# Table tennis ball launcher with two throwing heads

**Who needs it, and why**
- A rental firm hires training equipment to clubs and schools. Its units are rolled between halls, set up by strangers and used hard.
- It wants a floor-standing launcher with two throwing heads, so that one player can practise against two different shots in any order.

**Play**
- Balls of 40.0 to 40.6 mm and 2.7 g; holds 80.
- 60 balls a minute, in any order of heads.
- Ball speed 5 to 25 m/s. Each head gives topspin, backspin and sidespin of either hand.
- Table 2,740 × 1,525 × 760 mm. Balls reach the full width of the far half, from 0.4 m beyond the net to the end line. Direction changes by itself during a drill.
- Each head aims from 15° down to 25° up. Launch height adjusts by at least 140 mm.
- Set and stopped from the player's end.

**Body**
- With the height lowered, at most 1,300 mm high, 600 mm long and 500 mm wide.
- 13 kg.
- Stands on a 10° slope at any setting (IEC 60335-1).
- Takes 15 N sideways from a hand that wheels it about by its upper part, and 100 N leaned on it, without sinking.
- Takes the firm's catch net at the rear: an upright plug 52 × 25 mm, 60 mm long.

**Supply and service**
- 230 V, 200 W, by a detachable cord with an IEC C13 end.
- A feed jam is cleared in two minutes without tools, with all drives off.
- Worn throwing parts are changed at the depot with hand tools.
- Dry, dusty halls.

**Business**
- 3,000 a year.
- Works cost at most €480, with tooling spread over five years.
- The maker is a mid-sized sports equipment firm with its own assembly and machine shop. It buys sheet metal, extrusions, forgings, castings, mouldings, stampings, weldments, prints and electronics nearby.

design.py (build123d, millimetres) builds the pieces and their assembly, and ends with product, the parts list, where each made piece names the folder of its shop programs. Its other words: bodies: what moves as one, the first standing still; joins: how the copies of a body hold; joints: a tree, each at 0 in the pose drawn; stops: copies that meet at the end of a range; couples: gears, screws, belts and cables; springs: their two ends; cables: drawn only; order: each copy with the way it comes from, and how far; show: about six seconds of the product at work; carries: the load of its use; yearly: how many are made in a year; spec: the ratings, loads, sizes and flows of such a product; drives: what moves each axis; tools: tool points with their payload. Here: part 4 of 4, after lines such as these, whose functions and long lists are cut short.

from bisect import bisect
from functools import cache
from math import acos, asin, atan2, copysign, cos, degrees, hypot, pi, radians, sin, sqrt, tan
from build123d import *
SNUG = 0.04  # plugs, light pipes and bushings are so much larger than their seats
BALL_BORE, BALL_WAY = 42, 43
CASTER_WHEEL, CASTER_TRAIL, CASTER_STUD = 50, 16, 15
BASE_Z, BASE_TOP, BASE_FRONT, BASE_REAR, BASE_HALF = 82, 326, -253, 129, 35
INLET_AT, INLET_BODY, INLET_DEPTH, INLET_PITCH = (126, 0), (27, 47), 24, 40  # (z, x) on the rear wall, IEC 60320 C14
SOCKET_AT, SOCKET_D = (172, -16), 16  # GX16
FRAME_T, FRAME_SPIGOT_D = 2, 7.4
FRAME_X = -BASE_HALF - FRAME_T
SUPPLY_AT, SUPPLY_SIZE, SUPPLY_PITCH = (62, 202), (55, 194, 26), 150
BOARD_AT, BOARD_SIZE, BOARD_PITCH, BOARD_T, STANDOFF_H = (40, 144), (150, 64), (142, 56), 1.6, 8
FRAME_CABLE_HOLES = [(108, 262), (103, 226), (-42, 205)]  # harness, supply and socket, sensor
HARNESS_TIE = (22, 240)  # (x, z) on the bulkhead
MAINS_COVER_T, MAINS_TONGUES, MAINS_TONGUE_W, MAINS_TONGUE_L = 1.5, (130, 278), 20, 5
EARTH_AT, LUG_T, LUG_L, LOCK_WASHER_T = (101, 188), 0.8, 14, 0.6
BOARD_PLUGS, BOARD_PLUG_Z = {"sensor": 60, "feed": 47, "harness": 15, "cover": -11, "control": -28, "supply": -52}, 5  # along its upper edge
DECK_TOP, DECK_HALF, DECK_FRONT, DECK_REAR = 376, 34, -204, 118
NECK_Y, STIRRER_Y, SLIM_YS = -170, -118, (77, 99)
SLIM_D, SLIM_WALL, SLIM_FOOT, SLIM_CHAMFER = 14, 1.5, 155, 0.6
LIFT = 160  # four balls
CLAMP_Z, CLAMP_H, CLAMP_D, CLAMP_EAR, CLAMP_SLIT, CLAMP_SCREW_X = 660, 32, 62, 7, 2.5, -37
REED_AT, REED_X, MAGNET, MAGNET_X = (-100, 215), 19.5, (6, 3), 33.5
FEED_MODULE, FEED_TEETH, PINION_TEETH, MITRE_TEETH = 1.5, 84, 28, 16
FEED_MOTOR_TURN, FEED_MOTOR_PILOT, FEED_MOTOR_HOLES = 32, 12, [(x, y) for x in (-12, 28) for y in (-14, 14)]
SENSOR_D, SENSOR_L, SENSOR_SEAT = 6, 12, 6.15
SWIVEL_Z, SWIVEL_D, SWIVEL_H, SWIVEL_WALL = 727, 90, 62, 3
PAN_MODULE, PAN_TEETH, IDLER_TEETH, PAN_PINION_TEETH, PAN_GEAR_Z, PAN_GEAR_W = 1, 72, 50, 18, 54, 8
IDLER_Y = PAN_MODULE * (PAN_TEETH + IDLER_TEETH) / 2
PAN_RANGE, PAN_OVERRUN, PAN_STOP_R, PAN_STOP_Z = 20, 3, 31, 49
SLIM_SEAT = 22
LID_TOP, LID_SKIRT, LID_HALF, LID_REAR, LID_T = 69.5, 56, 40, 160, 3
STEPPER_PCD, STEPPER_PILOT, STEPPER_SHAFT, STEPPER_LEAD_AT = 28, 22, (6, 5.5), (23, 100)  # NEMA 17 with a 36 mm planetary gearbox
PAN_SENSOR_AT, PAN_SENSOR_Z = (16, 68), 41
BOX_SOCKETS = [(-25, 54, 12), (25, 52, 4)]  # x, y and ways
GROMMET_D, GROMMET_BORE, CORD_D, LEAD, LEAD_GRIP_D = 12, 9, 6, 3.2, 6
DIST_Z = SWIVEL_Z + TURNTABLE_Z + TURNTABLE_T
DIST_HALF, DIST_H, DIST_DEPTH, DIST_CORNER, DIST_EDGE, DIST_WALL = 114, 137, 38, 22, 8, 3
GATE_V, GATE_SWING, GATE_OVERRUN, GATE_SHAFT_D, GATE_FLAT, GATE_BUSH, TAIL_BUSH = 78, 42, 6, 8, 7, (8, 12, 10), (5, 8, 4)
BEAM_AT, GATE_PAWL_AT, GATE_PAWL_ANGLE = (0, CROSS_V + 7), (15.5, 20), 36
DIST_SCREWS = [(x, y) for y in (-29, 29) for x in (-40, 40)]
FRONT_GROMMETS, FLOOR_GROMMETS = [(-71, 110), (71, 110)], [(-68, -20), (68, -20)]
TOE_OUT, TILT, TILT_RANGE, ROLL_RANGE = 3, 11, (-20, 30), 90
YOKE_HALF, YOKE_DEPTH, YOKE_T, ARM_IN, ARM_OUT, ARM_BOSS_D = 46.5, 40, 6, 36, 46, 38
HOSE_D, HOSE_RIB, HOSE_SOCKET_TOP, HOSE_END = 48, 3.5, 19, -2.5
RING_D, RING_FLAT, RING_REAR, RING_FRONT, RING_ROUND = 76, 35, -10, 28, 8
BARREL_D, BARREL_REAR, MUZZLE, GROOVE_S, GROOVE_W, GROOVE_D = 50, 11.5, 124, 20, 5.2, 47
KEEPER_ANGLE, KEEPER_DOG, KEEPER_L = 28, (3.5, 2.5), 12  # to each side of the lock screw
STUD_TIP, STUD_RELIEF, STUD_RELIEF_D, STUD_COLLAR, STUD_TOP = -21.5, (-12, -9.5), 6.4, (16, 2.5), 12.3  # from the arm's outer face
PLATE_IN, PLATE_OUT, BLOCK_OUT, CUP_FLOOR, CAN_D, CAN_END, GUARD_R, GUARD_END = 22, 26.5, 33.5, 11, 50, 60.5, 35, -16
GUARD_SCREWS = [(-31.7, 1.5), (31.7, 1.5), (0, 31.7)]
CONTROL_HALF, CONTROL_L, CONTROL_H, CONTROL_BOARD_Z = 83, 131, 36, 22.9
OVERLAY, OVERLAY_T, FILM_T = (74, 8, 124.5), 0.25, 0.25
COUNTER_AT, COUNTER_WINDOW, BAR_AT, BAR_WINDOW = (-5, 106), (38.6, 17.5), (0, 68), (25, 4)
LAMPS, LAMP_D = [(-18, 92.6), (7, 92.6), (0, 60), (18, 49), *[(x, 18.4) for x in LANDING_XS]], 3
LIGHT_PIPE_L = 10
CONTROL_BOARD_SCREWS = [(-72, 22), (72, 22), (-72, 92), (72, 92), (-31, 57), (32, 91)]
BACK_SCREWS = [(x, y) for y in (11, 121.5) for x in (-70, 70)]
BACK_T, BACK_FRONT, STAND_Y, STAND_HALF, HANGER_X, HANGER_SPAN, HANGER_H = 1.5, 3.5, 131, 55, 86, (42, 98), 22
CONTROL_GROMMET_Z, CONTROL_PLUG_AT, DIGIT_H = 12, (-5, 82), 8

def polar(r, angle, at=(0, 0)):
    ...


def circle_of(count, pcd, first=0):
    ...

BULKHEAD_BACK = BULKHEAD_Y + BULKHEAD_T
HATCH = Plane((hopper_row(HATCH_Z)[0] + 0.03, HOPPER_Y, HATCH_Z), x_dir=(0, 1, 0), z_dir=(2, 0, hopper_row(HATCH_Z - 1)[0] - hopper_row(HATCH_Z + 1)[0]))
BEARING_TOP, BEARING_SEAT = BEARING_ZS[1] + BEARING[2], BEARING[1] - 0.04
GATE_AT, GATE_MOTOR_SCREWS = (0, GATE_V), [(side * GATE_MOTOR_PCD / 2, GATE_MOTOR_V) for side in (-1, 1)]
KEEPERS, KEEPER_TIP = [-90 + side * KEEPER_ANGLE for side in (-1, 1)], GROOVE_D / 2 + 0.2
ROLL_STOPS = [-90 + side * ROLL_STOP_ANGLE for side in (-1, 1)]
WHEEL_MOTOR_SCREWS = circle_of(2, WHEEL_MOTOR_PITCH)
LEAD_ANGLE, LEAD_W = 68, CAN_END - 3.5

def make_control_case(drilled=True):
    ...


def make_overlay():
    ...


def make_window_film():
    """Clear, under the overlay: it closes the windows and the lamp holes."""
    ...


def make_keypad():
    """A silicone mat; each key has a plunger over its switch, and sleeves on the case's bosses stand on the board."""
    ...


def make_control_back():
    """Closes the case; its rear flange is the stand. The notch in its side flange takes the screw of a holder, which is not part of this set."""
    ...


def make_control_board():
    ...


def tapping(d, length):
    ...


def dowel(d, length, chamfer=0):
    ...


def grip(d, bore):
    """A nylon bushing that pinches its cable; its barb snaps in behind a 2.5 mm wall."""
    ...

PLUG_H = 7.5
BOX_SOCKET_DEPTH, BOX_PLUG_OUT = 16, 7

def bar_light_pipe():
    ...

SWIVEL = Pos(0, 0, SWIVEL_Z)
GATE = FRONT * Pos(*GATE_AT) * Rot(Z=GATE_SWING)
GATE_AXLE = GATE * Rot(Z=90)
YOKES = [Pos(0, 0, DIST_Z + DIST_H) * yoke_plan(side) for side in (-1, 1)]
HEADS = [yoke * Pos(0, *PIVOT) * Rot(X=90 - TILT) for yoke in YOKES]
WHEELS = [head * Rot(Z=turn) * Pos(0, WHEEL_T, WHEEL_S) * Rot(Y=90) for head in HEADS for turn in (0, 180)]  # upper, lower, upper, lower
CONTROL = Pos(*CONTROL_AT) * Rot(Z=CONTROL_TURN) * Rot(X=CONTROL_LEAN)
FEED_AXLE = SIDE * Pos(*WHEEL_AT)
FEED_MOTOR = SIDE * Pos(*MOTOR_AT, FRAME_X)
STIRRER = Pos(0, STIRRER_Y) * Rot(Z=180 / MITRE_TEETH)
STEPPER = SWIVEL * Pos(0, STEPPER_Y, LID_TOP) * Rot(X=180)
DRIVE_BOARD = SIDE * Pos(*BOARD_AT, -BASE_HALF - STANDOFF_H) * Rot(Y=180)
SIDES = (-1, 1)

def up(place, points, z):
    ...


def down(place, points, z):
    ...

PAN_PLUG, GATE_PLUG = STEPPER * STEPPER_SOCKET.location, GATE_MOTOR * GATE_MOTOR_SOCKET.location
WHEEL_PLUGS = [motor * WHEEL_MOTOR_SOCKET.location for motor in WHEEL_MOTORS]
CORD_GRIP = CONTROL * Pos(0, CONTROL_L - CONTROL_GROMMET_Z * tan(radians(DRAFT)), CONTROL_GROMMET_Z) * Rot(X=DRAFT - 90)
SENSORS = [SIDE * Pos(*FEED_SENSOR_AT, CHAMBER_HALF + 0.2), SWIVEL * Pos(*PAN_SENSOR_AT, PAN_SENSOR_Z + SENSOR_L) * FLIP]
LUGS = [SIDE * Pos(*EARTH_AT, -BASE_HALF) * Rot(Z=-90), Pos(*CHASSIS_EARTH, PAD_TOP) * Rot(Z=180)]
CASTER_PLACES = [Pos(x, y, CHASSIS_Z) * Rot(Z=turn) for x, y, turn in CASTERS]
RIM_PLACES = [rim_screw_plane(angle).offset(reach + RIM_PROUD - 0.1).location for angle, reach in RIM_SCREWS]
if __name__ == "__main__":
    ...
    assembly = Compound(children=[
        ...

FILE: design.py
        *[place * tapping(2.2, 9.5) for wheel in WHEELS for place in up(wheel, GUARD_SCREWS, PLATE_OUT)],  # Guard screw

        CONTROL * make_control_case(),  # Control case-1
        *[place * dowel(LAMP_D + SNUG, LIGHT_PIPE_L) for place in up(CONTROL, LAMPS, CONTROL_H - LIGHT_PIPE_L)],  # Light pipe
        CONTROL * Pos(*BAR_AT, CONTROL_H - LIGHT_PIPE_L) * bar_light_pipe(),  # Bar light pipe-1
        CONTROL * Pos(0, 0, CONTROL_H) * make_window_film(),  # Window film-1
        CONTROL * Pos(0, 0, CONTROL_H + FILM_T) * make_overlay(),  # Overlay-1
        CORD_GRIP * grip(GROMMET_D, CORD_D),  # Cord grip-1
        CONTROL * make_keypad(),  # Keypad-1
        CONTROL * Pos(0, 0, CONTROL_BOARD_Z) * make_control_board(),  # Control board-1
        *[place * tapping(2.9, 9.5) for place in down(CONTROL, CONTROL_BOARD_SCREWS, CONTROL_BOARD_Z)],  # Control board screw
        CONTROL * make_control_back(),  # Control back-1
        *[place * tapping(2.9, 9.5) for place in down(CONTROL, BACK_SCREWS, -BACK_T)],  # Back screw
    ])


# ---------------------------------------------------------------- product

def copies(name, *numbers):
    return [f"{name}-{k}" for k in numbers]


def span(name, last, first=1):
    return copies(name, *range(first, last + 1))


def spot(place, x=0, y=0, z=0):
    return [round(v, 3) for v in (place * Pos(x, y, z)).position]


def way(place, x=0, y=0, z=1):
    return [round(v, 5) for v in ((place * Pos(x, y, z)).position - place.position).normalized()]


def put(names, direction=None, travel=30):
    step = {"put": [names] if isinstance(names, str) else names}
    return {**step, "from": list(direction), "travel": travel} if direction else step


def group(name, steps, direction, travel):
    return [{"group": name, "steps": steps}, put("@" + name, direction, travel)]


def made(name, material, finish, **more):
    return {name: {"folder": name.lower().replace(" ", "_"), "material": material, "finish": finish, **more}}


def bought(name, what, **more):
    return {name: {"bought": what, **more}}


def thread(d, start, end, male=False):
    return {"male": male, "d": d, "pitch": {3: 0.5, 4: 0.7, 5: 0.8, 8: 1.25, 16: 1}[d], "from": list(start), "to": list(end)}


def tapped(points, depth):
    return [thread(3, (*at, 0), (*at, depth)) for at in points]


UP, DOWN, LEFT, RIGHT, FORE, AFT = (0, 0, 1), (0, 0, -1), (-1, 0, 0), (1, 0, 0), (0, -1, 0), (0, 1, 0)
GLOSS, MATT, DARK = "#141416 plastic", "#2a2a2c plastic", "black paint"
ALU, EXTRUDED, NYLON, ACETAL, STAINLESS = "aluminium 6061-T6", "aluminium 6063-T6", "PA6-GF30", "acetal (POM)", "stainless steel 303"
BLACK_SCREW = {"finish": "blackened steel"}
CASTER = "twin-wheel swivel castor 50 mm with brake, M8 x 15 stem, 25 kg"
FEED_GEARMOTOR = "DC motor 24 V 12 W with 50:1 worm gear, 75 rpm, 0.8 N m, 8 mm D shaft with a 2 mm cross hole"
PAN_STEPPER = "stepper motor NEMA 17 x 34, 1.3 A, 0.26 N m, with 10:1 planetary gearbox, 6 mm D shaft"
GATE_GEARMOTOR = "geared DC motor 37 mm with Hall encoder, 24 V 8 W, 70:1, 120 rpm, 0.6 N m, 6 mm D shaft"
THROW_MOTOR = "brushed DC motor 36 mm, 24 V 30 W, 12000 rpm, 3.17 mm D shaft, with suppressor and socket"
PAN_BEARING = "ball bearing 6810 ZZ, 50 x 65 x 7"

PIECES = {
    **made("Chassis", "aluminium", "#1c1c1e paint"),
    **made("Base band", "ABS V0", MATT),
    **made("Deck", "ABS", MATT),
    **made("Left cover", "ABS V0", GLOSS),
    **made("Right cover", "ABS V0", GLOSS),
    **made("Cover knob", "ABS", "chrome"),
    **made("Knob lens", "acrylic", "#1a2596 plastic"),
    **made("Frame plate", "aluminium 5052-H32", "aluminium"),
    **made("Bulkhead", "galvanised steel DX51D", "zinc steel"),
    **made("Mains cover", "ABS V0", MATT),
    **made("Drive board", "FR4", "green plastic"),
    **made("Feed pinion", "PA6", "white plastic"),
    **made("Feed gear", ACETAL, "white plastic"),
    **made("Mitre gear", ACETAL, "white plastic"),
    **made("Stirrer rod", STAINLESS, "stainless steel"),
    **made("Stirrer wire", "stainless spring steel 301", "stainless steel"),
    **made("Left track", "PC", "grey plastic"),
    **made("Right track", "PC", "grey plastic"),
    **made("Jam door", "PC", "clear"),
    **made("Feed shaft", STAINLESS, "stainless steel"),
    **made("Pocket wheel", ACETAL, "white plastic"),
    **made("Track pawl", "stainless spring steel 301", "stainless steel", flexible=True),
    **made("Ball leaf", "stainless spring steel 301", "stainless steel", flexible=True),
    **made("Hopper neck", ALU, "aluminium"),
    **made("Hopper", "ABS", GLOSS, inside="#e4e0cf paint"),
    **made("Hopper hatch", "ABS", MATT),
    **made("Hopper rim", "ABS", GLOSS),
    **made("Outer riser", EXTRUDED, "aluminium"),
    **made("Height clamp", EXTRUDED, "aluminium"),
    **made("Inner riser", EXTRUDED, "aluminium"),
    **made("Riser sleeve", ALU, "aluminium"),
    **made("Slim tube", "mild steel S235", "chrome"),
    **made("Swivel housing", NYLON, GLOSS),
    **made("Bearing spacer", ALU, "aluminium"),
    **made("Spindle", ALU, "aluminium"),
    **made("Turntable", "aluminium 5052-H32", DARK),
    **made("Pan idler", ACETAL, "white plastic"),
    **made("Pan pinion", "PA6", "white plastic"),
    **made("Swivel lid", NYLON, MATT),
    **made("Motor cover", "ABS", MATT),
    **made("Front shell", "ABS", MATT),
    **made("Rear shell", "ABS", MATT),
    **made("Front channel", "PC", "grey plastic"),
    **made("Rear channel", "PC", "grey plastic"),
    **made("Gate kicker", ACETAL, "white plastic"),
    **made("Gate shaft", STAINLESS, "stainless steel"),
    **made("Pod", "ABS", MATT),
    **made("Name plate", "aluminium 5052-H32", "aluminium"),
    **made("Yoke", NYLON, GLOSS),
    **made("Arm trim", "aluminium 5052-H32", "aluminium"),
    **made("Left tilt ring", ALU, DARK, threads=[thread(8, (-RING_FLAT, 0, 0), (-BALL_WAY / 2, 0, 0))]),
    **made("Right tilt ring", ALU, DARK, threads=[thread(8, (RING_FLAT, 0, 0), (BALL_WAY / 2, 0, 0))]),
    **made("Tilt stud", STAINLESS, "stainless steel", threads=[thread(8, (0, 0, STUD_RELIEF[0]), (0, 0, STUD_TIP), True)]),
    **made("Friction washer", "rubber NBR", "black rubber"),
    **made("Tilt knob", "ABS", "aluminium"),
    **made("Barrel", ALU, "aluminium"),
    **made("Wheel carrier", NYLON, MATT),
    **made("Motor cap", "ABS", MATT),
    **made("Wheel hub", ALU, "aluminium"),
    **made("Upper tyre", "TPU", "#f08a1c plastic", folder="wheel_tyre"),
    **made("Lower tyre", "TPU", "#ee4420 plastic", folder="wheel_tyre"),
    **made("Wheel guard", "PC", "clear"),
    **made("Control case", "ABS", MATT),
    **made("Overlay", "PET", "#a2a2a2 plastic"),
    **made("Window film", "PET", "clear"),
    **made("Keypad", "silicone", "#f2a552 plastic"),
    **made("Control board", "FR4", "green plastic"),
    **made("Control back", "steel DC01", DARK),

    **bought("Caster stem", CASTER, material="steel", finish="zinc steel", grams=20, threads=[thread(8, (0, 0, 0), (0, 0, CASTER_STUD), True)]),
    **bought("Caster", CASTER, material="PA6", finish=MATT, grams=80),
    **bought("Power supply", "enclosed power supply 100-240 V to 24 V 200 W, with terminal cover", material="aluminium", finish="aluminium", grams=480,
             threads=tapped([(0, side * SUPPLY_PITCH / 2) for side in SIDES], 6)),
    **bought("Mains inlet", "IEC 60320 C14 inlet 250 V with 3.15 A fuse, two-pole switch and insulating boot", material="PA6", finish=GLOSS, grams=30),
    **bought("Control socket", "GX16 panel socket, 6 pins", material="zinc", finish="chrome", grams=10,
             threads=[thread(SOCKET_D, (0, 0, 0), (0, 0, -12), True)]),
    **bought("Socket nut", "panel nut M16 x 1, 19 across flats", material="brass", finish="chrome", grams=3,
             threads=[thread(SOCKET_D, (0, 0, 0), (0, 0, 3))]),
    **bought("Control plug", "GX16 locking plug, 6 pins", material="zinc", finish="chrome", grams=20),
    **bought("Feed motor", FEED_GEARMOTOR, material="steel", finish="zinc steel", grams=305, threads=tapped(FEED_MOTOR_HOLES, -7)),
    **bought("Feed motor shaft", FEED_GEARMOTOR, material="steel", finish="steel", grams=14),
    **bought("Pan motor", PAN_STEPPER, material="steel", finish="blackened steel", grams=400, threads=tapped(circle_of(4, STEPPER_PCD, 45), -6)),
    **bought("Pan motor shaft", PAN_STEPPER, material="steel", finish="steel", grams=7.5),
    **bought("Gate motor", GATE_GEARMOTOR, material="steel", finish="zinc steel", grams=205,
             threads=tapped([(x, y - GATE_V) for x, y in GATE_MOTOR_SCREWS], 6)),
    **bought("Gate motor shaft", GATE_GEARMOTOR, material="steel", finish="steel", grams=5),
    **bought("Wheel motor", THROW_MOTOR, material="steel", finish="zinc steel", grams=150, threads=tapped(WHEEL_MOTOR_SCREWS, -5)),
    **bought("Wheel motor shaft", THROW_MOTOR, material="steel", finish="steel", grams=3.4),
    **bought("Bearing outer ring", PAN_BEARING, material="steel", finish="steel", grams=22),
    **bought("Bearing inner ring", PAN_BEARING, material="steel", finish="steel", grams=30),
    **bought("Retaining ring", "DIN 471 circlip 50 x 2", material="spring steel", finish="blackened steel", grams=10, flexible=True),
    **bought("Feed bush", "sintered bronze bush 8 x 12 x 10", material="bronze", finish="bronze", grams=4),
    **bought("Stirrer bush", "sintered bronze bush 8 E7 x 12 x 10", material="bronze", finish="bronze", grams=4),
    **bought("Earth lug", "ring terminal 5.3, for 1.5 mm2", material="brass", finish="zinc steel", grams=1),
    **bought("Earth washer", "DIN 6798 A serrated lock washer 5.3", material="spring steel", finish="zinc steel", grams=0.3),
    **bought("Gate bush", "sintered bronze bush 8 x 12 x 10", material="bronze", finish="bronze", grams=4),
    **bought("Tail bush", "sintered bronze bush 5 x 8 x 4", material="bronze", finish="bronze", grams=1),
    **bought("Sensor", "reflective optical sensor 6 x 12, 5 V 20 mA", material="PC", finish=GLOSS, grams=2),
    **bought("Beam sender", "infrared emitter 6 x 12 for a through-beam sensor, 5 V 20 mA", material="PC", finish=GLOSS, grams=2),
    **bought("Beam receiver", "receiver 6 x 12 of a through-beam sensor, 5 V 5 mA", material="PC", finish=GLOSS, grams=2),
    **bought("Cover switch", "reed switch 6 x 12, normally open, 100 V 0.5 A", material="PC", finish=GLOSS, grams=2),
    **{name: {"bought": what, "material": "PA6", "finish": finish, "grams": grams} for name, what, finish, grams in (
        ("Left socket", "Micro-Fit 3.0 panel socket, 12 ways, 5 A", GLOSS, 4), ("Left plug", "Micro-Fit 3.0 latching plug, 12 ways, 5 A", GLOSS, 3),
        ("Right socket", "Micro-Fit 3.0 panel socket, 4 ways, 5 A", GLOSS, 2), ("Right plug", "Micro-Fit 3.0 latching plug, 4 ways, 5 A", GLOSS, 1),
        ("Wheel motor plug", "JST XH plug, 2 ways, 3 A", "white plastic", 0.2), ("Pan motor plug", "JST XH plug, 4 ways, 3 A", "white plastic", 0.4),
        ("Gate motor plug", "JST XH plug, 6 ways, 3 A", "white plastic", 0.6), ("Harness clip", "screw-on saddle for a cable tie", "white plastic", 1.3),
        ("Tube bush", "bell-mouthed tube bushing, 11 x 9", GLOSS, 0.4))},
    **bought("Light pipe", "press-in light pipe 3 x 10", material="PC", finish="#2a1416 plastic", grams=0.1),
    **bought("Bar light pipe", "press-in light pipe array, 10 ways, 25 x 4 x 10", material="PC", finish="#2f5a34 plastic", grams=1.2),
    **bought("Grommet", "cable grommet for a 12 mm hole", material="rubber", finish="black rubber", grams=1),
    **bought("Cord grip", "strain relief bushing for a 6 mm cord and a 12 mm hole", material="PA6", finish=GLOSS, grams=1),
    **bought("Lead grip", "strain relief bushing for a 3.2 mm lead and a 6 mm hole", material="PA6", finish=GLOSS, grams=0.2),
    **bought("Pinion ring", "push-on retaining washer for a 6 mm shaft", material="spring steel", finish="blackened steel", grams=0.2),
    **bought("Neck spring", "close-wound coil spring 43 x 48, wire 2.5, plain ends", material="stainless steel 304", finish="stainless steel", grams=177),
    **bought("Knob screw", "knurled knob screw M5x16, head 22", material="steel", finish=GLOSS, grams=7, threads=[thread(5, (0, 0, 0), (0, 0, -16), True)]),
    **bought("Tilt lock", "DIN 653 thumb screw M5x25", material="steel", finish="chrome", grams=15, threads=[thread(5, (0, 0, 0), (0, 0, -25), True)]),
    **bought("Roll lock", "DIN 653 thumb screw M5x20", material="steel", finish="blackened steel", grams=14,
             threads=[thread(5, (0, 0, 0), (0, 0, -20), True)]),
    **bought("Door screw", "DIN 653 thumb screw M4x8", material="steel", finish="zinc steel", grams=6, threads=[thread(4, (0, 0, 0), (0, 0, -8), True)]),
    **bought("Barrel keeper", "ISO 4028 dog-point set screw M5x12, with nylon patch", material="steel", finish="blackened steel", grams=1.3,
             threads=[thread(5, (0, 0, 0), (0, 0, KEEPER_DOG[1] - KEEPER_L), True)]),
    **bought("Drag screw", "set screw M4x10 with nylon tip", material="steel", finish="steel", grams=0.7, threads=[thread(4, (0, 0, 0), (0, 0, -8.5), True)]),
    # Screws into metal on the heads, the column and the gate, and all set screws, have a nylon patch. No liquid threadlocker: it cracks PC and ABS.
    **{name: {"bought": what} for name, what in {
        "Chassis screw": "ISO7380 M5x16", "Cover insert": "INSERT M5x8", "Deck screw": "TAPPING 4.8x16", "Cover screw": "TAPPING 3.5x13",
        "Bulkhead screw": "ISO7380 M5x16", "Chassis earth screw": "ISO7380 M5x16", "Mains cover screw": "TAPPING 4.8x16",
        "Cover magnet": "MAGNET 6x3", "Door insert": "INSERT M4x6", "Gate motor washer": "ISO7089 M3",
        "Small insert": "INSERT M3x4", "Cover knob screw": "ISO7380 M3x6", "Inlet screw": "ISO7380 M3x12", "Inlet nut": "ISO10511 M3",
        "Frame screw": "TAPPING 4.8x16", "Earth screw": "ISO7380 M4x10", "Earth nut": "ISO10511 M4", "Supply screw": "ISO7380 M3x6",
        "Standoff": "STANDOFF M3x8", "Drive board screw": "ISO7380 M3x6", "Feed motor screw": "ISO7380 M3x6", "Mitre pin": "ISO2338 2x14",
        "Wire set screw": "ISO4026 M3x4", "Shaft clip": "DIN6799 6", "Track screw": "TAPPING 3.5x13", "Feed pin": "ISO2338 3x16",
        "Pawl screw": "ISO7380 M3x4", "Hopper screw": "ISO7380 M3x6", "Hatch nut": "ISO10511 M3", "Rim nut": "ISO10511 M3",
        "Lift stop screw": "ISO4762 M3x14", "Collar washer": "ISO7089 M4",
        "Collar screw": "ISO7380 M4x8", "Stop nut": "ISO4032 M5", "Spacer screw": "ISO7380 M5x16", "Pan stop pin": "ISO2338 4x16",
        "Turntable screw": "ISO10642 M4x14", "Idler washer": "ISO7089 M5", "Idler screw": "TAPPING 3.5x13", "Lid screw": "TAPPING 2.9x13",
        "Pan motor screw": "ISO7380 M3x6", "Motor cover screw": "TAPPING 2.9x13", "Clip screw": "TAPPING 2.2x9.5",
        "Shell screw": "TAPPING 3.5x19", "Distributor screw": "TAPPING 2.9x13", "Gate set screw": "ISO4026 M3x4",
        "Gate motor screw": "ISO7380 M3x8", "Pod screw": "TAPPING 2.9x13", "Yoke screw": "TAPPING 2.9x9.5", "Lock pin": "ISO2338 10x20",
        "Tilt stop pin": "ISO2338 4x12", "Roll stop pin": "ISO2338 3x4", "Leaf screw": "ISO7380 M3x4", "Wheel motor screw": "ISO7380 M3x6",
        "Hub set screw": "ISO4026 M3x6", "Control board screw": "TAPPING 2.9x9.5", "Back screw": "TAPPING 2.9x9.5"}.items()},
    **{name: {"bought": what, **BLACK_SCREW} for name, what in {
        "Rim screw": "ISO7380 M3x10", "Hatch screw": "ISO7380 M3x10", "Carrier screw": "ISO7380 M4x10", "Cap screw": "TAPPING 2.2x9.5",
        "Guard screw": "TAPPING 2.2x9.5"}.items()},
    **bought("Clamp screw", "ISO4762 M5x14", finish="zinc steel"),
    **bought("Clamp set screw", "ISO4026 M4x5", finish="zinc steel"),
}

HANDS = list(enumerate(("left", "right"), 1))
THROWERS = list(enumerate(("left upper", "left lower", "right upper", "right lower"), 1))
TYRES = ["Upper tyre-1", "Lower tyre-1", "Upper tyre-2", "Lower tyre-2"]
RINGS = ["Left tilt ring-1", "Right tilt ring-1"]
BOX_SOCKET_COPIES, BOX_PLUG_COPIES = ["Left socket-1", "Right socket-1"], ["Left plug-1", "Right plug-1"]


def share(name, each, k):
    """The copies of a piece that belong to the k-th of several like units."""
    return span(name, each * k, each * (k - 1) + 1)


def carrier_copies(k):
    return [*[f"{name}-{k}" for name in ("Wheel carrier", "Lead grip", "Wheel motor", "Wheel motor plug", "Motor cap", "Wheel guard")],
            *share("Carrier screw", 2, k), *share("Wheel motor screw", 2, k), *share("Cap screw", 4, k), *share("Guard screw", 3, k)]


BODIES = {
    "base": ["Chassis-1"],
    **{f"caster {k}": [f"Caster-{k}"] for k in range(1, 5)},
    "feed wheel": ["Feed shaft-1", "Pocket wheel-1", "Feed gear-1", "Feed pin-1", "Feed pin-2", "Shaft clip-3"],
    "feed rotor": ["Feed motor shaft-1", "Feed pinion-1", "Mitre gear-1", "Mitre pin-1"],
    "stirrer": ["Stirrer rod-1", "Stirrer wire-1", "Wire set screw-1", "Mitre gear-2", "Mitre pin-2", "Shaft clip-1", "Shaft clip-2"],
    "column": ["Inner riser-1", "Riser sleeve-1", *span("Slim tube", 2), "Lift stop screw-1", "Tube bush-1", "Swivel housing-1", "Collar washer-1",
               "Collar screw-1", "Knob screw-3", *span("Stop nut", 2), *span("Bearing outer ring", 2), "Bearing spacer-1", "Spacer screw-1",
               "Idler washer-1", "Idler screw-1", "Swivel lid-1", *span("Lid screw", 4), "Pan motor-1", "Pan motor plug-1", *span("Pan motor screw", 4),
               "Motor cover-1", *span("Motor cover screw", 2), "Harness clip-1", "Clip screw-1", "Sensor-2", *BOX_SOCKET_COPIES, *BOX_PLUG_COPIES],
    "pan idler": ["Pan idler-1"],
    "pan rotor": ["Pan motor shaft-1", "Pan pinion-1", "Pinion ring-1"],
    "distributor": ["Spindle-1", *span("Bearing inner ring", 2), "Retaining ring-1", *span("Pan stop pin", 2), "Turntable-1", *span("Turntable screw", 4),
                    "Front shell-1", "Rear shell-1", *span("Shell screw", 4), *span("Distributor screw", 4), "Front channel-1", "Rear channel-1",
                    "Gate bush-1", "Tail bush-1", "Gate motor-1", "Gate motor plug-1", *span("Gate motor washer", 2), *span("Gate motor screw", 2),
                    "Beam sender-1", "Beam receiver-1", *span("Track pawl", 3, 2), *span("Pawl screw", 3, 2), *span("Small insert", 4, 3),
                    *span("Grommet", 4), "Pod-1", *span("Pod screw", 3), "Name plate-1", *span("Yoke", 2), *span("Yoke screw", 8), *span("Arm trim", 4),
                    *span("Neck spring", 2), *span("Tilt lock", 2)],
    "gate": ["Gate kicker-1", "Gate shaft-1", "Gate set screw-1", "Gate motor shaft-1"],
    **{f"{hand} ring": [RINGS[k - 1], *[f"{name}-{k}" for name in ("Tilt stud", "Lock pin", "Tilt knob", "Roll lock")], *share("Friction washer", 2, k),
                        *share("Tilt stop pin", 2, k), *share("Barrel keeper", 2, k)] for k, hand in HANDS},
    **{f"{hand} head": [f"Barrel-{k}", f"Ball leaf-{k}", f"Leaf screw-{k}", *share("Roll stop pin", 2, k), *carrier_copies(2 * k - 1),
                        *carrier_copies(2 * k)] for k, hand in HANDS},
    **{f"{name} wheel": [f"Wheel motor shaft-{k}", f"Wheel hub-{k}", TYRES[k - 1], f"Hub set screw-{k}"] for k, name in THROWERS},
}

GROMMET_HOSTS = ["Front shell-1"] * 4 + ["Frame plate-1"] * 3
INSERT_HOSTS = {"Cover insert": ["Base band-1"] * 2, "Door insert": ["Right track-1"] * 2,
                "Small insert": ["Cover knob-1", "Right track-1", "Rear channel-1", "Rear channel-1"]}
JOINS = [
    # Knurled inserts, melted in with heat
    *[[f"{name}-{k}", host, "press"] for name, hosts in INSERT_HOSTS.items() for k, host in enumerate(hosts, 1)],
    *[[name, "Frame plate-1", "press"] for name in span("Standoff", 4)],
    # Grommets snap in behind an inner lip that is not drawn
    *[[name, host, "press"] for name, host in zip(span("Grommet", 7), GROMMET_HOSTS)],
    ["Cord grip-1", "Control case-1", "snap"], *[[f"Lead grip-{k}", f"Wheel carrier-{k}", "snap"] for k, _ in THROWERS],
    *[[name, "Swivel housing-1", "snap"] for name in BOX_SOCKET_COPIES], ["Tube bush-1", "Slim tube-2", "press"],
    # Plugs are pushed in, then held by a screw ring or a latch that is not drawn
    ["Control plug-1", "Control socket-1", "press"], *[[*pair, "press"] for pair in zip(BOX_PLUG_COPIES, BOX_SOCKET_COPIES)],
    *[[f"{motor} plug-{k}", f"{motor}-{k}", "press"] for motor, count in (("Pan motor", 1), ("Gate motor", 1), ("Wheel motor", 4)) for k in range(1, count + 1)],
    ["Sensor-1", "Right track-1", "glue"], ["Sensor-2", "Swivel housing-1", "glue"], ["Beam sender-1", "Front channel-1", "glue"],
    ["Beam receiver-1", "Rear channel-1", "glue"], ["Cover switch-1", "Right track-1", "glue"], ["Cover magnet-1", "Right cover-1", "glue"],
    ["Knob lens-1", "Cover knob-1", "glue"], ["Deck-1", "Base band-1", "glue"],
    *[[tube, host, "glue"] for tube in ("Outer riser-1", "Hopper neck-1") for host in ("Base band-1", "Deck-1")],
    *[[name, "Control case-1", "press"] for name in (*span("Light pipe", len(LAMPS)), "Bar light pipe-1")],
    # Each bush in plastics is also shut in by a hub, head or clip, or stands on its seat's floor.
    ["Feed bush-1", "Left track-1", "press"], ["Feed bush-2", "Right track-1", "press"],
    ["Stirrer bush-1", "Base band-1", "press"], ["Stirrer bush-2", "Deck-1", "press"],
    ["Gate bush-1", "Front channel-1", "press"], ["Tail bush-1", "Rear channel-1", "press"],
    ["Feed pin-1", "Feed shaft-1", "press"], ["Feed pin-2", "Feed shaft-1", "press"],
    # Gears and kicker are driven by flats, and kept on by pins, a ring or a wall.
    ["Feed pinion-1", "Feed motor shaft-1", "press"], ["Gate kicker-1", "Gate shaft-1", "press"],
    *[[name, "Feed motor shaft-1", "press"] for name in ("Mitre gear-1", "Mitre pin-1")],
    *[[name, "Stirrer rod-1", "press"] for name in ("Mitre gear-2", "Mitre pin-2")],
    *[[name, "Pan motor shaft-1", "press"] for name in ("Pan pinion-1", "Pinion ring-1")],
    ["Riser sleeve-1", "Inner riser-1", "glue"],
    *[[name, "Swivel housing-1", "glue"] for name in span("Slim tube", 2)],
    *[[name, "Swivel housing-1", "press"] for name in span("Bearing outer ring", 2)],
    *[[name, "Spindle-1", "press"] for name in span("Bearing inner ring", 2) + span("Pan stop pin", 2)],
    ["Name plate-1", "Pod-1", "glue"], ["Window film-1", "Control case-1", "glue"], ["Overlay-1", "Window film-1", "glue"],
    *[[name, f"Yoke-{k}", "glue"] for k, _ in HANDS for name in [*share("Arm trim", 2, k), f"Neck spring-{k}"]],
    *[[name, RINGS[k - 1], "press"] for k, _ in HANDS for name in (f"Lock pin-{k}", *share("Tilt stop pin", 2, k))],
    *[[name, RINGS[k - 1], "glue"] for k, _ in HANDS for name in share("Friction washer", 2, k)],
    *[[f"Tilt knob-{k}", f"Tilt stud-{k}", "press"] for k, _ in HANDS],
    *[[name, f"Barrel-{k}", "press"] for k, _ in HANDS for name in share("Roll stop pin", 2, k)],
    *[[TYRES[k - 1], f"Wheel hub-{k}", "overmould"] for k, _ in THROWERS],
]


def hinge(name, on, moves, at, axis, **more):
    return {"name": name, "type": "hinge", "on": on, "moves": moves, "at": at, "axis": list(axis), **more}


TILT_TRAVEL = [end - TILT for end in TILT_RANGE]
JOINTS = [
    *[hinge(f"caster {k}", "base", f"caster {k}", spot(place, z=-14), UP) for k, place in enumerate(CASTER_PLACES, 1)],
    hinge("feed", "base", "feed wheel", spot(FEED_AXLE), RIGHT),
    hinge("feed rotor", "base", "feed rotor", spot(FEED_MOTOR), RIGHT),
    hinge("stirrer", "base", "stirrer", spot(STIRRER, z=DECK_TOP), UP),
    {"name": "height", "type": "slide", "on": "base", "moves": "column", "at": [0, 0, CLAMP_Z], "axis": list(UP), "range": [0, LIFT],
     "holds_by": ["Height clamp-1", "Inner riser-1"]},
    hinge("pan", "column", "distributor", spot(SWIVEL, z=BEARING_TOP), UP, range=[-PAN_RANGE, PAN_RANGE]),
    hinge("pan idler", "column", "pan idler", spot(SWIVEL, 0, IDLER_Y, PAN_GEAR_Z), UP),
    hinge("pan rotor", "column", "pan rotor", spot(STEPPER), UP),
    hinge("gate", "distributor", "gate", spot(GATE), FORE, range=[-2 * GATE_SWING, 0]),
    # The knob clamps the outer arm; a thumb screw on the inner pivot pin locks it a second time.
    *[hinge(f"{hand} tilt", "distributor", f"{hand} ring", spot(head), way(head, -1, 0, 0), range=TILT_TRAVEL, holds_by=[f"Tilt stud-{k}", f"Yoke-{k}"])
      for (k, hand), head in zip(HANDS, HEADS)],
    # The heads stand closer than their motor cans reach, so one is rolled aside before the other goes all the way.
    # At one tilt, both can't have the same roll from -90 to -35 or from 80 to 90: the heads then take sidespins of opposite hands.
    *[hinge(f"{hand} roll", f"{hand} ring", f"{hand} head", spot(head, z=GROOVE_S), way(head), range=[-ROLL_RANGE, ROLL_RANGE],
            holds_by=[f"Roll lock-{k}", f"Barrel-{k}"], after={f"{other} roll": 25})
      for (k, hand), head, other in zip(HANDS, HEADS, ("right", "left"))],
    *[hinge(f"{name} wheel", f"{name.split()[0]} head", f"{name} wheel", spot(wheel), way(wheel, z=-1)) for (k, name), wheel in zip(THROWERS, WHEELS)],
]

STOPS = [
    {"joint": "height", "at": 0, "between": ["Riser sleeve-1", "Height clamp-1"]},
    {"joint": "height", "at": LIFT, "between": ["Lift stop screw-1", "Base band-1"]},
    *[{"joint": f"{hand} tilt", "at": end, "between": [f"Tilt stop pin-{2 * k}", f"Yoke-{k}"]} for k, hand in HANDS for end in TILT_TRAVEL],
    *[{"joint": f"{hand} roll", "at": side * ROLL_RANGE, "between": [pin, keeper]} for k, hand in HANDS
      for side, pin, keeper in zip((1, -1), share("Roll stop pin", 2, k), share("Barrel keeper", 2, k))],
]


def carrier_steps(k):
    wheel = WHEELS[k - 1]
    out, back = way(wheel), way(wheel, z=-1)
    return group(f"thrower {k}", [
        put(f"Wheel carrier-{k}"), put([f"Wheel motor-{k}", f"Wheel motor shaft-{k}"], out, 80), put(share("Wheel motor screw", 2, k), back, 10),
        put(f"Wheel motor plug-{k}", out, 12), put(f"Lead grip-{k}", way(wheel, *polar(1, LEAD_ANGLE), 0), 6),
        put(f"Motor cap-{k}", out, 10), put(share("Cap screw", 4, k), out, 12),
        *group(f"wheel {k}", [put(f"Wheel hub-{k}"), put(TYRES[k - 1], out, 20)], back, 25), put(f"Hub set screw-{k}", way(wheel, 1, 0, 0), 12),
        put(f"Wheel guard-{k}", back, 45), put(share("Guard screw", 3, k), out, 12)], way(wheel, 0, 1, 0), 70)


def head_steps(k):
    yoke, head, side = YOKES[k - 1], HEADS[k - 1], SIDES[k - 1]
    across = [way(head, s, 0, 0) for s in SIDES]
    return [
        put(f"Yoke-{k}"), *[put(name, direction, 5) for name, direction in zip(share("Arm trim", 2, k), across)], put(f"Neck spring-{k}", UP, 130),
        *group(f"ring {k}", [put(RINGS[k - 1]), *[put(name, direction, 5) for name, direction in zip(share("Friction washer", 2, k), across)]],
               way(head), 60),
        *[put(name, direction, 25) for name, direction in zip(share("Tilt stop pin", 2, k), across)],
        put(f"Lock pin-{k}", way(head, -side, 0, 0), 25), put(f"Tilt lock-{k}", UP, 20),
        *group(f"knob {k}", [put(f"Tilt stud-{k}"), put(f"Tilt knob-{k}", way(head, side, 0, 0), 15)], way(head, side, 0, 0), 25)]


def barrel_steps(k):
    head = HEADS[k - 1]
    steps = [put(f"Barrel-{k}"), *[put(pin, way(head, *polar(1, angle), 0), 8) for pin, angle in zip(share("Roll stop pin", 2, k), ROLL_STOPS)],
             put(f"Ball leaf-{k}", way(head, 0, 1, 0), 12), put(f"Leaf screw-{k}", way(head, 0, 1, 0), 8)]
    for n in (2 * k - 1, 2 * k):
        steps += [*carrier_steps(n), put(share("Carrier screw", 2, n), way(WHEELS[n - 1]), 15)]
    keepers = [put(name, way(head, *polar(1, angle), 0), 16) for name, angle in zip(share("Barrel keeper", 2, k), KEEPERS)]
    return [*group(f"head {k}", steps, way(head), 30), *keepers, put(f"Roll lock-{k}", way(head, 0, -1, 0), 18)]


FEEDER_STEPS = [
    put("Frame plate-1"), put(span("Standoff", 4), RIGHT, 10), put(span("Grommet", 7, 5), LEFT, 6),
    put("Earth lug-1", RIGHT, 5), put("Earth washer-1", RIGHT, 5), put("Earth screw-1", RIGHT, 12), put("Earth nut-1", LEFT, 8),
    put(["Feed motor-1", "Feed motor shaft-1"], LEFT, 35), put(span("Feed motor screw", 4), RIGHT, 8), put("Feed pinion-1", RIGHT, 30),
    put("Mitre gear-1", RIGHT, 15), put("Mitre pin-1", AFT, 16),
    *group("track", [
        put("Left track-1"), put("Feed bush-1", LEFT, 12),
        *group("feed axle", [put("Feed shaft-1"), put("Feed gear-1", LEFT, 15), put("Feed pin-1", AFT, 18)], LEFT, 60),
        put("Feed pin-2", AFT, 14), put("Pocket wheel-1", RIGHT, 35),
        *group("track lid", [put("Right track-1"), put("Feed bush-2", RIGHT, 12), put(["Sensor-1", "Cover switch-1"], RIGHT, 10),
                             put(["Small insert-2", *span("Door insert", 2)], RIGHT, 8), put("Track pawl-1", RIGHT, 18), put("Pawl screw-1", RIGHT, 8)],
               RIGHT, 30),
        put(span("Track screw", 4), RIGHT, 15), put("Shaft clip-3", UP, 12), put("Jam door-1", RIGHT, 6), put(span("Door screw", 2), RIGHT, 10)], RIGHT, 70),
    put(span("Track screw", 8, 5), LEFT, 15), put("Power supply-1", RIGHT, 10), put(span("Supply screw", 2), LEFT, 8),
    put("Drive board-1", LEFT, 10), put(span("Drive board screw", 4), LEFT, 8)]

COLUMN_STEPS = [
    put("Swivel housing-1"), put(BOX_SOCKET_COPIES, DOWN, 18), put("Sensor-2", UP, 25), put(span("Stop nut", 2), UP, 40),
    put("Harness clip-1", UP, 45), put("Clip screw-1", LEFT, 12),
    *group("pan spindle", [
        put("Spindle-1"), put(span("Pan stop pin", 2), DOWN, 12), put(["Bearing inner ring-2", "Bearing outer ring-2"], DOWN, 35),
        put("Bearing spacer-1", DOWN, 28), put(["Bearing inner ring-1", "Bearing outer ring-1"], DOWN, 15), put("Retaining ring-1", DOWN, 8)], UP, 60),
    put("Spacer screw-1", RIGHT, 20), put("Knob screw-3", FORE, 20), put("Pan idler-1", UP, 20), put("Idler washer-1", UP, 10), put("Idler screw-1", UP, 18),
    *group("pan drive", [put("Swivel lid-1"), put(["Pan motor-1", "Pan motor shaft-1"], UP, 22), put(span("Pan motor screw", 4), DOWN, 10),
                         put("Pan pinion-1", DOWN, 22), put("Pinion ring-1", DOWN, 10)], UP, 75),
    put(span("Lid screw", 4), UP, 16), put("Pan motor plug-1", AFT, 10), put("Motor cover-1", UP, 70), put(span("Motor cover screw", 2), DOWN, 16),
    put("Turntable-1", UP, 10), put(span("Turntable screw", 4), UP, 16), put(span("Slim tube", 2), DOWN, 25), put("Tube bush-1", DOWN, 6),
    *group("inner tube", [put("Inner riser-1"), put("Riser sleeve-1", UP, 48)], DOWN, 25),
    put("Collar washer-1", RIGHT, 5), put("Collar screw-1", RIGHT, 10)]

DISTRIBUTOR_STEPS = [
    put("Front shell-1"), put(span("Grommet", 2), DOWN, 6), put(span("Grommet", 4, 3), FORE, 6), put("Pod-1", FORE, 5), put(span("Pod screw", 3), AFT, 16),
    put("Name plate-1", FORE, 5),
    *group("gate unit", [
        put("Front channel-1"), put(["Gate bush-1", "Beam sender-1"], FORE, 14), put("Gate shaft-1", FORE, 52),
        put(["Gate motor-1", "Gate motor shaft-1"], FORE, 18), put(span("Gate motor washer", 2), AFT, 40), put(span("Gate motor screw", 2), AFT, 45),
        put("Gate set screw-1", way(GATE_AXLE, 1, 0, 0), 6), put("Gate motor plug-1", FORE, 10), put("Gate kicker-1", AFT, 25)], AFT, 125),
    *group("channel lid", [put("Rear channel-1"), put("Tail bush-1", FORE, 14), put(["Beam receiver-1", *span("Small insert", 4, 3)], AFT, 8),
                           put(span("Track pawl", 3, 2), AFT, 18), put(span("Pawl screw", 3, 2), AFT, 8)], AFT, 32),
    put("Rear shell-1", AFT, 40), put(span("Shell screw", 4), AFT, 55)]

CONTROL_OUT, CONTROL_IN = way(CONTROL), way(CONTROL, z=-1)
ORDER = [
    put("Chassis-1"), *[put([f"Caster stem-{k}", f"Caster-{k}"], DOWN, 14) for k in range(1, 5)],
    *group("band", [put("Base band-1"), put(span("Cover insert", 2), RIGHT, 10), put("Stirrer bush-1", UP, 12)], UP, 20),
    put(span("Chassis screw", 6), UP, 18), put("Earth lug-2", UP, 10), put("Earth washer-2", UP, 10), put("Chassis earth screw-1", UP, 18),
    put("Deck-1", UP, 20), put("Bulkhead-1", RIGHT, 75), put(span("Bulkhead screw", 2), UP, 18), put(span("Deck screw", 2), DOWN, 18),
    put("Stirrer bush-2", UP, 12),
    *group("stirrer rod", [put("Stirrer rod-1"), put("Shaft clip-2", FORE, 12)], UP, 145), put("Shaft clip-1", FORE, 12), put("Mitre gear-2", DOWN, 16),
    put("Mitre pin-2", way(STIRRER, 1, 0, 0), 16),
    put(["Mains inlet-1", "Control socket-1"], AFT, 28), put(span("Inlet screw", 2), AFT, 14), put([*span("Inlet nut", 2), "Socket nut-1"], FORE, 10),
    *group("feeder", FEEDER_STEPS, LEFT, 70), put(span("Frame screw", 4), LEFT, 18),
    put(["Outer riser-1", "Hopper neck-1"], UP, 55), put("Height clamp-1", UP, 20), put("Clamp screw-1", FORE, 16),
    put("Clamp set screw-1", FORE, 16), *group("swivel", COLUMN_STEPS, UP, 600), put("Drag screw-1", FORE, 20), put("Lift stop screw-1", RIGHT, 22),
    *group("distributor box", DISTRIBUTOR_STEPS, UP, 20),
    *[{"put": [name], "path": [[0, 0, -15], [x, 0, 0]]} for name, (x, _) in zip(span("Distributor screw", 4), DIST_SCREWS)],
    *[step for k, _ in HANDS for step in [*group(f"yoke {k}", head_steps(k), UP, 15), put(share("Yoke screw", 4, k), UP, 12)]],
    *[step for k, _ in HANDS for step in barrel_steps(k)], put(BOX_PLUG_COPIES, DOWN, 12),
    *group("side cover", [put("Cover knob-1"), put("Small insert-1", RIGHT, 6), put("Knob lens-1", LEFT, 5), put("Left cover-1", RIGHT, 12),
                          put("Cover knob screw-1", RIGHT, 10)], LEFT, 45),
    put(span("Cover screw", 4), RIGHT, 16), {"put": ["Mains cover-1"], "path": [[0, MAINS_TONGUE_L + 1, 0], [15, 0, 0]]},
    put(span("Mains cover screw", 2), RIGHT, 18),
    *group("service cover", [put("Right cover-1"), put("Cover magnet-1", LEFT, 6)], RIGHT, 15), put(span("Knob screw", 2), RIGHT, 20),
    {"group": "bowl", "steps": [put("Hopper-1"), put("Hopper hatch-1", way(HATCH.location), 5), put(span("Hatch screw", 2), way(HATCH.location), 12),
                                put(span("Hatch nut", 2), way(HATCH.location, z=-1), 8), put("Hopper rim-1", UP, 20),
                                *[put(f"{name}-{k}", way(place, z=out), 12) for k, place in enumerate(RIM_PLACES, 1)
                                  for name, out in (("Rim screw", 1), ("Rim nut", -1))]]},
    {"put": ["@bowl"], "path": [[0, 0, 45], [0, -160, 0]]},
    put("Hopper screw-1", FORE, 8), put("Stirrer wire-1", way(STIRRER, 0, -1, 0), 12), put("Wire set screw-1", UP, 125),
    *group("control box", [
        put("Control case-1"), put([*span("Light pipe", len(LAMPS)), "Bar light pipe-1"], CONTROL_OUT, 12), put("Window film-1", CONTROL_OUT, 5),
        put("Overlay-1", CONTROL_OUT, 5), put("Cord grip-1", way(CONTROL, 0, 1, 0), 6), put("Keypad-1", CONTROL_IN, 42), put("Control board-1", CONTROL_IN, 28),
        put(span("Control board screw", 6), CONTROL_IN, 35), put("Control back-1", CONTROL_IN, 26), put(span("Back screw", 4), CONTROL_IN, 12)], UP, 20),
    put("Control plug-1", AFT, 14),
]


def run(body, *points, place=Pos()):
    """Points of a cable on one body; a fourth value is the cable's direction there."""
    return [(body, Vector(spot(place, *p[:3])), way(place, *p[3]) if len(p) > 3 else None) for p in points]


def cable(d, *runs, finish="black rubber"):
    points = [point for part in runs for point in part]
    chord = lambda k: [round(v, 3) for v in (points[min(k + 1, len(points) - 1)][1] - points[max(k - 1, 0)][1]).normalized()]
    return {"d": d, "finish": finish, "through": [[body, [round(v, 2) for v in at], direction or chord(k)] for k, (body, at, direction) in enumerate(points)]}


def from_board(plug):
    return run("base", (BOARD_PLUGS[plug], BOARD_SIZE[1] / 2 - 3, BOARD_PLUG_Z, (0, 1, 0)), place=DRIVE_BOARD)


def through_plate(hole, dy=0, dz=0):
    return run("base", (FRAME_X + FRAME_T / 2, hole[0] + dy, hole[1] + dz, RIGHT))


def pan_loop(side, along, dx, dy, *hang):
    """From its place along a plug under the rear box, down in a loop and up through the distributor's floor."""
    (x, y, _), (u, v) = BOX_SOCKETS[side > 0], FLOOR_GROMMETS[side > 0]
    return [*run("column", (x, y + along, SWIVEL_Z - BOX_PLUG_OUT, DOWN), *hang[:2]), *run("distributor", *hang[2:], (u + dx, v + dy, DIST_Z + 1, UP))]


def from_socket(along):
    """Inside the rear box, the harness fans out behind the left socket."""
    x, y, _ = BOX_SOCKETS[0]
    return run("column", (x, y + along, BOX_SOCKET_DEPTH, UP), place=SWIVEL)


def wheel_lead(k, dx, *hang):
    """Up behind the front shell, out of its grommet, and in a free loop to the motor's can."""
    side, body = SIDES[k > 2], f"{HANDS[k > 2][1]} head"
    x, z = FRONT_GROMMETS[side > 0][0] + dx, DIST_Z + FRONT_GROMMETS[0][1]
    on_can = lambda r, angle, w: (*polar(r, angle), w)
    over = [(36, -22, LEAD_W - 2), on_can(32, 10, LEAD_W), on_can(32.5, 45, LEAD_W)] if k % 2 else [on_can(42, LEAD_ANGLE + 8, LEAD_W)]
    return [*run("distributor", (x - 2 * side, -28, 835), (x, -27, z - 16), (x, -DIST_DEPTH + 1, z, FORE), *hang),
            *run(body, *over, (*on_can(CAN_D / 2 - 1, LEAD_ANGLE, LEAD_W), (*polar(-1, LEAD_ANGLE), 0)), place=WHEELS[k - 1]),
            *run(body, (0, 0, PLUG_H), place=WHEEL_PLUGS[k - 1])]


def beam_lead(k, dx, dy, *way_there):
    """Through the pan loop, to one end of the beam."""
    return [*pan_loop(-1, 6 + 2 * k, dx, dy, (-24, 50 + 2 * k, 702), (-35, 20 + 2 * k, 706), (-46, -14 + 2 * k, 738), (-59, -19 + k, 772)),
            *run("distributor", *way_there, (-SENSOR_D / 2, 30.5 * SIDES[k], DIST_Z + BEAM_AT[1], RIGHT))]


HARNESS_HOLE, SUPPLY_HOLE, SENSOR_HOLE = FRAME_CABLE_HOLES
INLET_BACK, SUPPLY_FOOT = BASE_REAR - INLET_DEPTH, SUPPLY_AT[1] - SUPPLY_SIZE[1] / 2
TIE_AT = (HARNESS_TIE[0], BULKHEAD_BACK + 4.5)

# Rails. Mains 100 to 240 V, 2.3 A: fused and switched in the inlet; three sleeved cores lie under the supply, clear of the harness.
# Earth goes also to the frame plate and to a bare pad of the chassis, each with a screw of its own.
# 24 V, 8.3 A from the supply to the drive board, behind its 8 A fuse. Only one head throws at a time, and the wheels start in turn.
# A relay feeds all drives. Its coil's loop, behind a 0.1 A fuse, runs through the red stop key, by the control cable, and through the cover switch,
# by its own lead. Once that loop has opened, a latch keeps the relay off until the player starts again.
# 5 V, 1 A from the drive board's regulator: controller, sensors, encoder and control box.
# Wheel motors, 1.7 A, limited to 2.8 A each: four DRV8870 bridges, by the harness, a plug under the rear box and a lead each.
# The controller reads each head's current, and cuts a head that has stalled for half a second.
# Feed motor, 0.7 A, limited to 1 A: a DRV8871 bridge, by its own lead. Gate motor, 0.5 A, limited to 1 A: another, by the harness and the gate lead.
# Pan stepper, 0.6 A a phase: A4988 module, by the harness. Feed sensor, by its own lead; pan sensor, beam and gate encoder, by the harness.
# Control box: 5 V, serial line and relay loop
# Leads are threaded with their contacts crimped on, and then clicked into their plugs.
# A cable tie at each plain grommet, on the bulkhead and on the harness clip takes the pull; the ties are not drawn
CABLES = [
    *[cable(2.2, run("base", (x, INLET_BACK, 117, FORE), (x, 96, 109), (x, 88, 99), (x, 76, 97), (x, 68, SUPPLY_FOOT, UP)), finish=colour)
      for x, colour in ((-22, "brown plastic"), (-19, "blue plastic"), (-16, "green plastic"))],
    cable(2.2, run("base", (-14, INLET_BACK, 134, FORE), (-17, 97, 141), (-28, 99, 157)), run("base", (LUG_L, 0, 2.2, LEFT), place=LUGS[0]),
          finish="green plastic"),
    cable(2.2, run("base", (LUG_L, 0, 2.2, RIGHT), place=LUGS[0]), run("base", (-31, 103, 150), (-31, 99, 112), (-31, 87, 95), (-29, 76, 90), (-22, 72, 88.5)),
          run("base", (LUG_L, 0, 2.2, LEFT), place=LUGS[1]), finish="green plastic"),
    cable(4, from_board("supply"), run("base", (-49, 97, 208)), through_plate(SUPPLY_HOLE, -2.1),
          run("base", (-23, 101, 240), (-21, 98, 262), (-21, SUPPLY_AT[0] + SUPPLY_SIZE[0] / 2, 274, FORE))),
    cable(4, from_board("control"), run("base", (-50, 78, 196), (-50, 100, 214)), through_plate(SUPPLY_HOLE, 2.1),
          run("base", (-21, 104, 214), (-16, 102, 196), (-16, 105, 179), (SOCKET_AT[1], BASE_REAR - 12, SOCKET_AT[0], AFT))),
    cable(3.5, from_board("feed"), run("base", (-45, -12, 215), (-44, -32, 270), (-46, -42, 294)),
          run("base", (70, 0, -10, LEFT), place=FEED_MOTOR * Rot(Z=FEED_MOTOR_TURN))),
    cable(2.5, from_board("sensor"), run("base", (-47, -30, 194)), through_plate(SENSOR_HOLE, dz=-1.5),
          run("base", (12, -42, 203.5), (29, -58, 202), (30, -78, 201)), run("base", (0, 0, SENSOR_L, DOWN), place=SENSORS[0])),
    cable(2.5, from_board("cover"), run("base", (-48, 44, 192), (-48, 10, 204), (-47, -30, 207)), through_plate(SENSOR_HOLE, dz=1.5),
          run("base", (12, -42, 207), (27, -58, 211), (28.5, REED_AT[0] + SENSOR_D / 2, REED_AT[1], FORE))),
    cable(8, from_board("harness"), run("base", (-51, 38, 212), (-53, 72, 248), (-50, 97, 260)), through_plate(HARNESS_HOLE),
          run("base", (-2, 115, 264), (21, 101, 274), (24, 68, 282), (23, 41, 268), (*TIE_AT, HARNESS_TIE[1], DOWN)),
          run("column", (*TIE_AT, 146, DOWN), (11, 66, 111), (0, SLIM_YS[1], 146, UP), (0, SLIM_YS[1], SLIM_FOOT, UP),
              (0, SLIM_YS[1], SWIVEL_Z + SLIM_SEAT - 5, UP), (-6, 89, SWIVEL_Z + 42), (-18, 69, SWIVEL_Z + 44), (-24, 56, SWIVEL_Z + 33),
              (*BOX_SOCKETS[0][:2], SWIVEL_Z + BOX_SOCKET_DEPTH, DOWN))),
    cable(4, from_socket(-7), run("column", (-17, 46, 30), (0, 46, 33), (19, 49, 30), (*BOX_SOCKETS[1][:2], BOX_SOCKET_DEPTH, DOWN), place=SWIVEL)),
    cable(4, from_socket(7), run("column", (-18, 70, 29), (0, 78, 33), (17, 91, 44), (*STEPPER_LEAD_AT, LID_TOP - 1, UP), (22, 109, 84), (10, 122, 97),
                                 (2, 131, 114), place=SWIVEL), run("column", (0, 0, PLUG_H, DOWN), place=PAN_PLUG)),
    cable(2.5, from_socket(4), run("column", (-14, 66, 28), (0, 72, 42), (PAN_SENSOR_AT[0] - SENSOR_D / 2, PAN_SENSOR_AT[1], 49, RIGHT), place=SWIVEL)),
    cable(LEAD, pan_loop(-1, -3.5, -1.9, 1.7, (-36, 44, 700), (-51, 18, 693), (-60, -6, 712), (-67, -17, 755)),
          wheel_lead(1, 1.7, (-64, -62, 900), (-46, -84, 897), (-24, -98, 908), (-8, -106, 930), (-2, -106, 966), (-4, -102, 1015))),
    cable(LEAD, pan_loop(-1, -7, -1.9, -1.7, (-30, 40, 692), (-43, 16, 682), (-52, -6, 706), (-62, -20, 755)),
          wheel_lead(2, -1.7, (-68, -56, 890), (-56, -69, 864), (-53, -77, 838), (-74, -84, 827), (-105, -94, 845), (-128, -105, 871), (-138, -120, 901))),
    cable(LEAD, pan_loop(1, 1.7, 1.3, 1.3, (42, 52, 707), (74, 42, 713), (91, 4, 731), (84, -17, 762)),
          wheel_lead(3, 1.7, (78, -60, 884), (94, -80, 869), (121, -95, 880), (152, -104, 906), (162, -105, 941), (161, -102, 973), (154, -97, 1020))),
    cable(LEAD, pan_loop(1, -1.7, -1.3, -1.3, (40, 49, 707), (72, 39, 713), (89, 1, 731), (82, -20, 762)),
          wheel_lead(4, -1.7, (70, -58, 893), (78, -88, 867), (89, -112, 844), (93, -130, 833), (84, -145, 846), (64, -152, 878), (39, -150, 925))),
    cable(4, pan_loop(-1, 1, 1.9, -1.4, (-25, 44, 703), (-37, 16, 706), (-48, -18, 738), (-60, -23, 772)),
          run("distributor", (-58, -29, 819), (-42, -30, 833), (-22, -31, 843), (-11, -44, 846), (-9, -80, 845), (-6, -106, 846), (-2, -115, 853)),
          run("distributor", (0, 0, PLUG_H, DOWN), place=GATE_PLUG)),
    cable(1.6, beam_lead(0, 1, 1.9, (-63, -24, 815), (-50, -28, 818), (-26, -30.5, 832))),
    cable(1.6, beam_lead(1, 2.7, 1.6, (-66, -8, 813), (-64, 20, 815), (-54, 30.5, 828), (-28, 30.5, 835))),
    # Four metres long, to reach the player's end of the table; drawn with its loop left out
    cable(CORD_D, run("base", (SOCKET_AT[1], BASE_REAR + 35, SOCKET_AT[0], AFT), (-7, 191, 166), (10, 205, 140), (-3, 185, 110), (-50, 141, 99), (-82, 108, 96),
                      (-127, 64, 94), (-172, 14, 91), (-211, -40, 88)),
          run("base", (0, CONTROL_L, CONTROL_GROMMET_Z, (0, -1, 0)), (0, 112, CONTROL_GROMMET_Z + 2),
              (CONTROL_PLUG_AT[0], CONTROL_PLUG_AT[1] + 4, CONTROL_BOARD_Z - 4, (0, -1, 0)), place=CONTROL)),
]

product = {
    "name": "Twin-head table tennis ball launcher",
    "yearly": 3000,
    "pieces": PIECES,
    "bodies": BODIES,
    "joins": JOINS,
    "joints": JOINTS,
    "stops": STOPS,
    "couples": [
        {"follows": "feed rotor", "drive": "feed", "ratio": -FEED_TEETH / PINION_TEETH, "between": ["Feed pinion-1", "Feed gear-1"]},
        {"follows": "stirrer", "drive": "feed rotor", "ratio": 1, "between": ["Mitre gear-2", "Mitre gear-1"]},
        {"follows": "pan idler", "drive": "pan", "ratio": -PAN_TEETH / IDLER_TEETH, "between": ["Pan idler-1", "Spindle-1"]},
        {"follows": "pan rotor", "drive": "pan idler", "ratio": -IDLER_TEETH / PAN_PINION_TEETH, "between": ["Pan pinion-1", "Pan idler-1"]},
    ],
    # Peaks are what the drive board's currents allow.
    "drives": [
        {"joint": "feed", "by": ["Feed motor-1", "Feed motor shaft-1"], "rated": 2, "peak": 3, "speed": 150},
        {"joint": "pan", "by": ["Pan motor-1", "Pan motor shaft-1"], "rated": 2, "peak": 2.8, "speed": 100},
        {"joint": "gate", "by": ["Gate motor-1", "Gate motor shaft-1"], "rated": 0.6, "peak": 1, "speed": 720},
        *[{"joint": f"{name} wheel", "by": [f"Wheel motor-{k}", f"Wheel motor shaft-{k}"], "rated": 0.024, "peak": 0.039, "speed": 72000}
          for k, name in THROWERS],
    ],
    "tools": [{"on": f"Barrel-{k}", "at": spot(head, z=MUZZLE), "payload_kg": 0.0027} for (k, _), head in zip(HANDS, HEADS)],
    # Each neck is bonded into its ring as well as its yoke, and bends as the head tilts
    "springs": [{"copy": f"Neck spring-{k}", "from": ["distributor", spot(yoke, z=YOKE_T)], "to": [f"{hand} ring", spot(head, z=HOSE_END)]}
                for (k, hand), yoke, head in zip(HANDS, YOKES, HEADS)],
    "cables": CABLES,
    "order": ORDER,
    "carries": [{"on": ["Hopper-1"], "newtons": 5}, {"on": ["Swivel housing-1"], "newtons": 100}],
    "show": [
        {"move": {"height": 80, "left tilt": 12, "right tilt": -14}, "seconds": 1.2},
        {"move": {"left roll": 35, "right roll": 35}, "seconds": 0.8},
        *[{"move": {**move, **{f"{name} wheel": 720 * k + turn for _, name in THROWERS}}, "seconds": seconds}
          for k, pan in enumerate((-20, 20, -10, 12)) for move, turn, seconds in (({"pan": pan, "feed": 60 * (k + 1)}, 480, 0.7),
                                                                                   ({"gate": 2 * GATE_SWING * (k % 2 - 1)}, 720, 0.35))],
        {"move": {"height": 0, "left tilt": 0, "right tilt": 0, "left roll": 0, "right roll": 0, "pan": 0, "gate": 0}, "seconds": 1.2},
    ],
    # The side load is a hand that wheels the robot about by its swivel unit.
    "spec": {"grams": 13000, "volts": 230, "watts": 200, "loads": [{"on": "Swivel housing-1", "newtons": 15, "way": list(RIGHT)}]},
}
